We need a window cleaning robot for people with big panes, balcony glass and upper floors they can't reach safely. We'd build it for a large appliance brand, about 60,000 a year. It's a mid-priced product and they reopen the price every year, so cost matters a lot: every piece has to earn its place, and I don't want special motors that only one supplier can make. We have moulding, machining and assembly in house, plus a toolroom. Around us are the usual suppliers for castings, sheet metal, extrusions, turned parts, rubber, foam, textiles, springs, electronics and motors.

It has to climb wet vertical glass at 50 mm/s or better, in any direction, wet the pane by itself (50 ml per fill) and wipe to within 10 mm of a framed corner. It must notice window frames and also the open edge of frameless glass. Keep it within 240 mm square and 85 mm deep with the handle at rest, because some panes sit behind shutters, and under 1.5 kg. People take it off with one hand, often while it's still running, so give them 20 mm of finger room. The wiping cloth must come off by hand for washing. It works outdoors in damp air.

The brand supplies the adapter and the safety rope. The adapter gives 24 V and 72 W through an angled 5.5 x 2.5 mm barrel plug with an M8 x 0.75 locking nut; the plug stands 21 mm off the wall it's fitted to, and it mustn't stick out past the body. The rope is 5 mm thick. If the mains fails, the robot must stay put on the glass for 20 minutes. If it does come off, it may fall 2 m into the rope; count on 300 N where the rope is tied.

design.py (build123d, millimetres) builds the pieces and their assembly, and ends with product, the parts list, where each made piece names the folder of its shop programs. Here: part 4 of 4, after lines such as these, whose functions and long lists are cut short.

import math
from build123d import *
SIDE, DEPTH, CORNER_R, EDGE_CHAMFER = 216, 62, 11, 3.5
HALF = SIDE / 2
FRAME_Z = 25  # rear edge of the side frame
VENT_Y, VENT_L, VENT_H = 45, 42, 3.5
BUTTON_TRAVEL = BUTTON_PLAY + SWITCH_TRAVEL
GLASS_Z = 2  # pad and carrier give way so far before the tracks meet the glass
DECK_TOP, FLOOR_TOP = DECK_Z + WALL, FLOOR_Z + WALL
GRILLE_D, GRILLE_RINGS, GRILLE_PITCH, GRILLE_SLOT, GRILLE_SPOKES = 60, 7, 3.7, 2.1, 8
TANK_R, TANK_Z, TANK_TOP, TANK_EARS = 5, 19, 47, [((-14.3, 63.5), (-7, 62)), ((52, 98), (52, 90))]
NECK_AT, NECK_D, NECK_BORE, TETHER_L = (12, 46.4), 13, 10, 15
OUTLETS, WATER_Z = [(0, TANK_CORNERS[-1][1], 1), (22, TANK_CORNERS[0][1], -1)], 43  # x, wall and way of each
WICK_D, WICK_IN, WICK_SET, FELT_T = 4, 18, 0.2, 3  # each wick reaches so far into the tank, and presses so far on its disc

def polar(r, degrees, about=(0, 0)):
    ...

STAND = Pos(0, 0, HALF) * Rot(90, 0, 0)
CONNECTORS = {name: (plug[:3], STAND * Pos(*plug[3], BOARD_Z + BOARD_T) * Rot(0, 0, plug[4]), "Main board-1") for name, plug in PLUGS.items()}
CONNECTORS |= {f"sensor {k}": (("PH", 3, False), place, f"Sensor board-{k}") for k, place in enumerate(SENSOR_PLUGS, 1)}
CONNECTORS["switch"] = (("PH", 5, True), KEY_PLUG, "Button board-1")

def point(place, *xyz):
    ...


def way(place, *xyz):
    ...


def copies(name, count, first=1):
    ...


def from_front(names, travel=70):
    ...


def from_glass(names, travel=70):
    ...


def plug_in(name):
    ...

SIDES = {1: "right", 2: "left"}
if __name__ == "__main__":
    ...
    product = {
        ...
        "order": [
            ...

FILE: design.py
            {"group": "cover", "steps": [
                {"put": ["Cover-1"]}, from_front("Window-1", 10), from_front("@strap", 20), from_front("Button spring-1", 10), from_front("@button", 20), from_front(["Button block-1", "End block-1"], 20),
                from_glass(copies("Handle screw", 8), 25), from_glass([f"Speaker {part}-1" for part in ("basket", "cone", "gasket", "terminals")], 20), from_glass("@button board", 20), from_glass(copies("Button board screw", 2), 20)]},
            {"group": "carrier", "steps": [{"put": ["Pad carrier-1"]}, from_front("Carrier gasket-1", 10), from_glass(copies("Hook tape", 4), 10)]},
            {"group": "pad", "steps": [{"put": ["Pad backing-1"]}, from_glass("Pad cloth-1", 10), from_front("Pad binding-1", 15), from_front(copies("Loop tape", 4), 10)]},
            {"put": ["Chassis-1"]},
            from_front([*copies("Track gasket", 2), "Fan seal-1", "Neck O-ring-1", "Rope pin-1", "Battery pad-1", "Pressure tube-1"]),
            from_front("@fan"), from_front(copies("Fan screw", 4)),
            from_front("@track unit 1"), from_front("@track unit 2"), from_front(copies("Track unit screw", 4)),
            from_front(copies("Probe", 4)), from_front(copies("Probe spring", 4)), from_front(copies("Sensor case", 4)),
            *[from_front(f"@sensor board {k}") for k in (1, 2, 3, 4)], from_front(copies("Sensor screw", 8)),
            from_front("Battery-1"), from_front("Battery pad-2"), from_front("@side frame"), from_front("@spray"), from_front(copies("Tank screw", 2)),
            from_front("@main board"), from_front(copies("Main board screw", 4)),
            *[plug_in(name) for name in CONNECTORS if name not in ("switch", "battery")], plug_in("battery"),
            from_front("@cover"), from_glass(copies("Case screw", 8)),
            from_glass(copies("Carrier spring", 4), 30), from_glass("@carrier", 30), from_glass(copies("Carrier screw", 4), 30), from_glass("Tank cover-1", 20), from_glass("@pad", 30),
        ],
        "show": [
            {"move": {"button": BUTTON_TRAVEL}, "light": True, "seconds": 0.4},
            {"move": {"button": 0, "fan": 720}, "seconds": 0.6},
            {"move": {**{f"probe {k}": GLASS_Z for k in (1, 2, 3, 4)}, "pad": GLASS_Z, "fan": 1800}, "seconds": 0.6, "steady": True},
            {"move": {"right track": -540, "left track": 540, "fan": 5400}, "seconds": 2, "steady": True},
            {"move": {"probe 1": 0, "probe 2": 0, "fan": 6120}, "seconds": 0.4, "steady": True},
            {"move": {"probe 1": GLASS_Z, "probe 2": GLASS_Z, "right track": -270, "left track": 810, "fan": 7920}, "seconds": 1, "steady": True},
            {"move": {"right track": -540, "left track": 1080, "fan": 9720}, "seconds": 1, "steady": True},
        ],
        "spec": {
            "size": [SIDE, None, SIDE], "grams": 1300, "volts": 24, "watts": 72,
            # A fall of 2 m into the rope; the pull that takes it off the glass; the tracks against a window frame
            "loads": [{"on": "Rope pin-1", "newtons": 300, "way": way(STAND, 0, -1, 0)},
                      {"on": "Strap core-1", "newtons": 85, "way": way(STAND, 0, 0, 1)},
                      *[{"joint": f"{side} track", "newton_metres": 0.5} for side in SIDES.values()]],
            "flows": [
                {"of": "air", "bar": 0.03, "in": point(STAND, *polar(GRILLE_D / 2 - 1, 22), FLOOR_TOP + 1), "out": point(STAND, HALF - 1.5, VENT_Y, FRAME_Z + VENT_H / 2), "bore": 2},
                # Water flows freely from the filler to the wicks' feet, under the tank's own head; from there on it soaks along them
                *[{"of": "water", "bar": 0.01, "in": point(STAND, *NECK_AT, TANK_Z), "out": point(STAND, x, y - side * WICK_IN / 2, WATER_Z - 2 * WICK_D), "bore": 8} for x, y, side in OUTLETS],
            ],
        },
    }
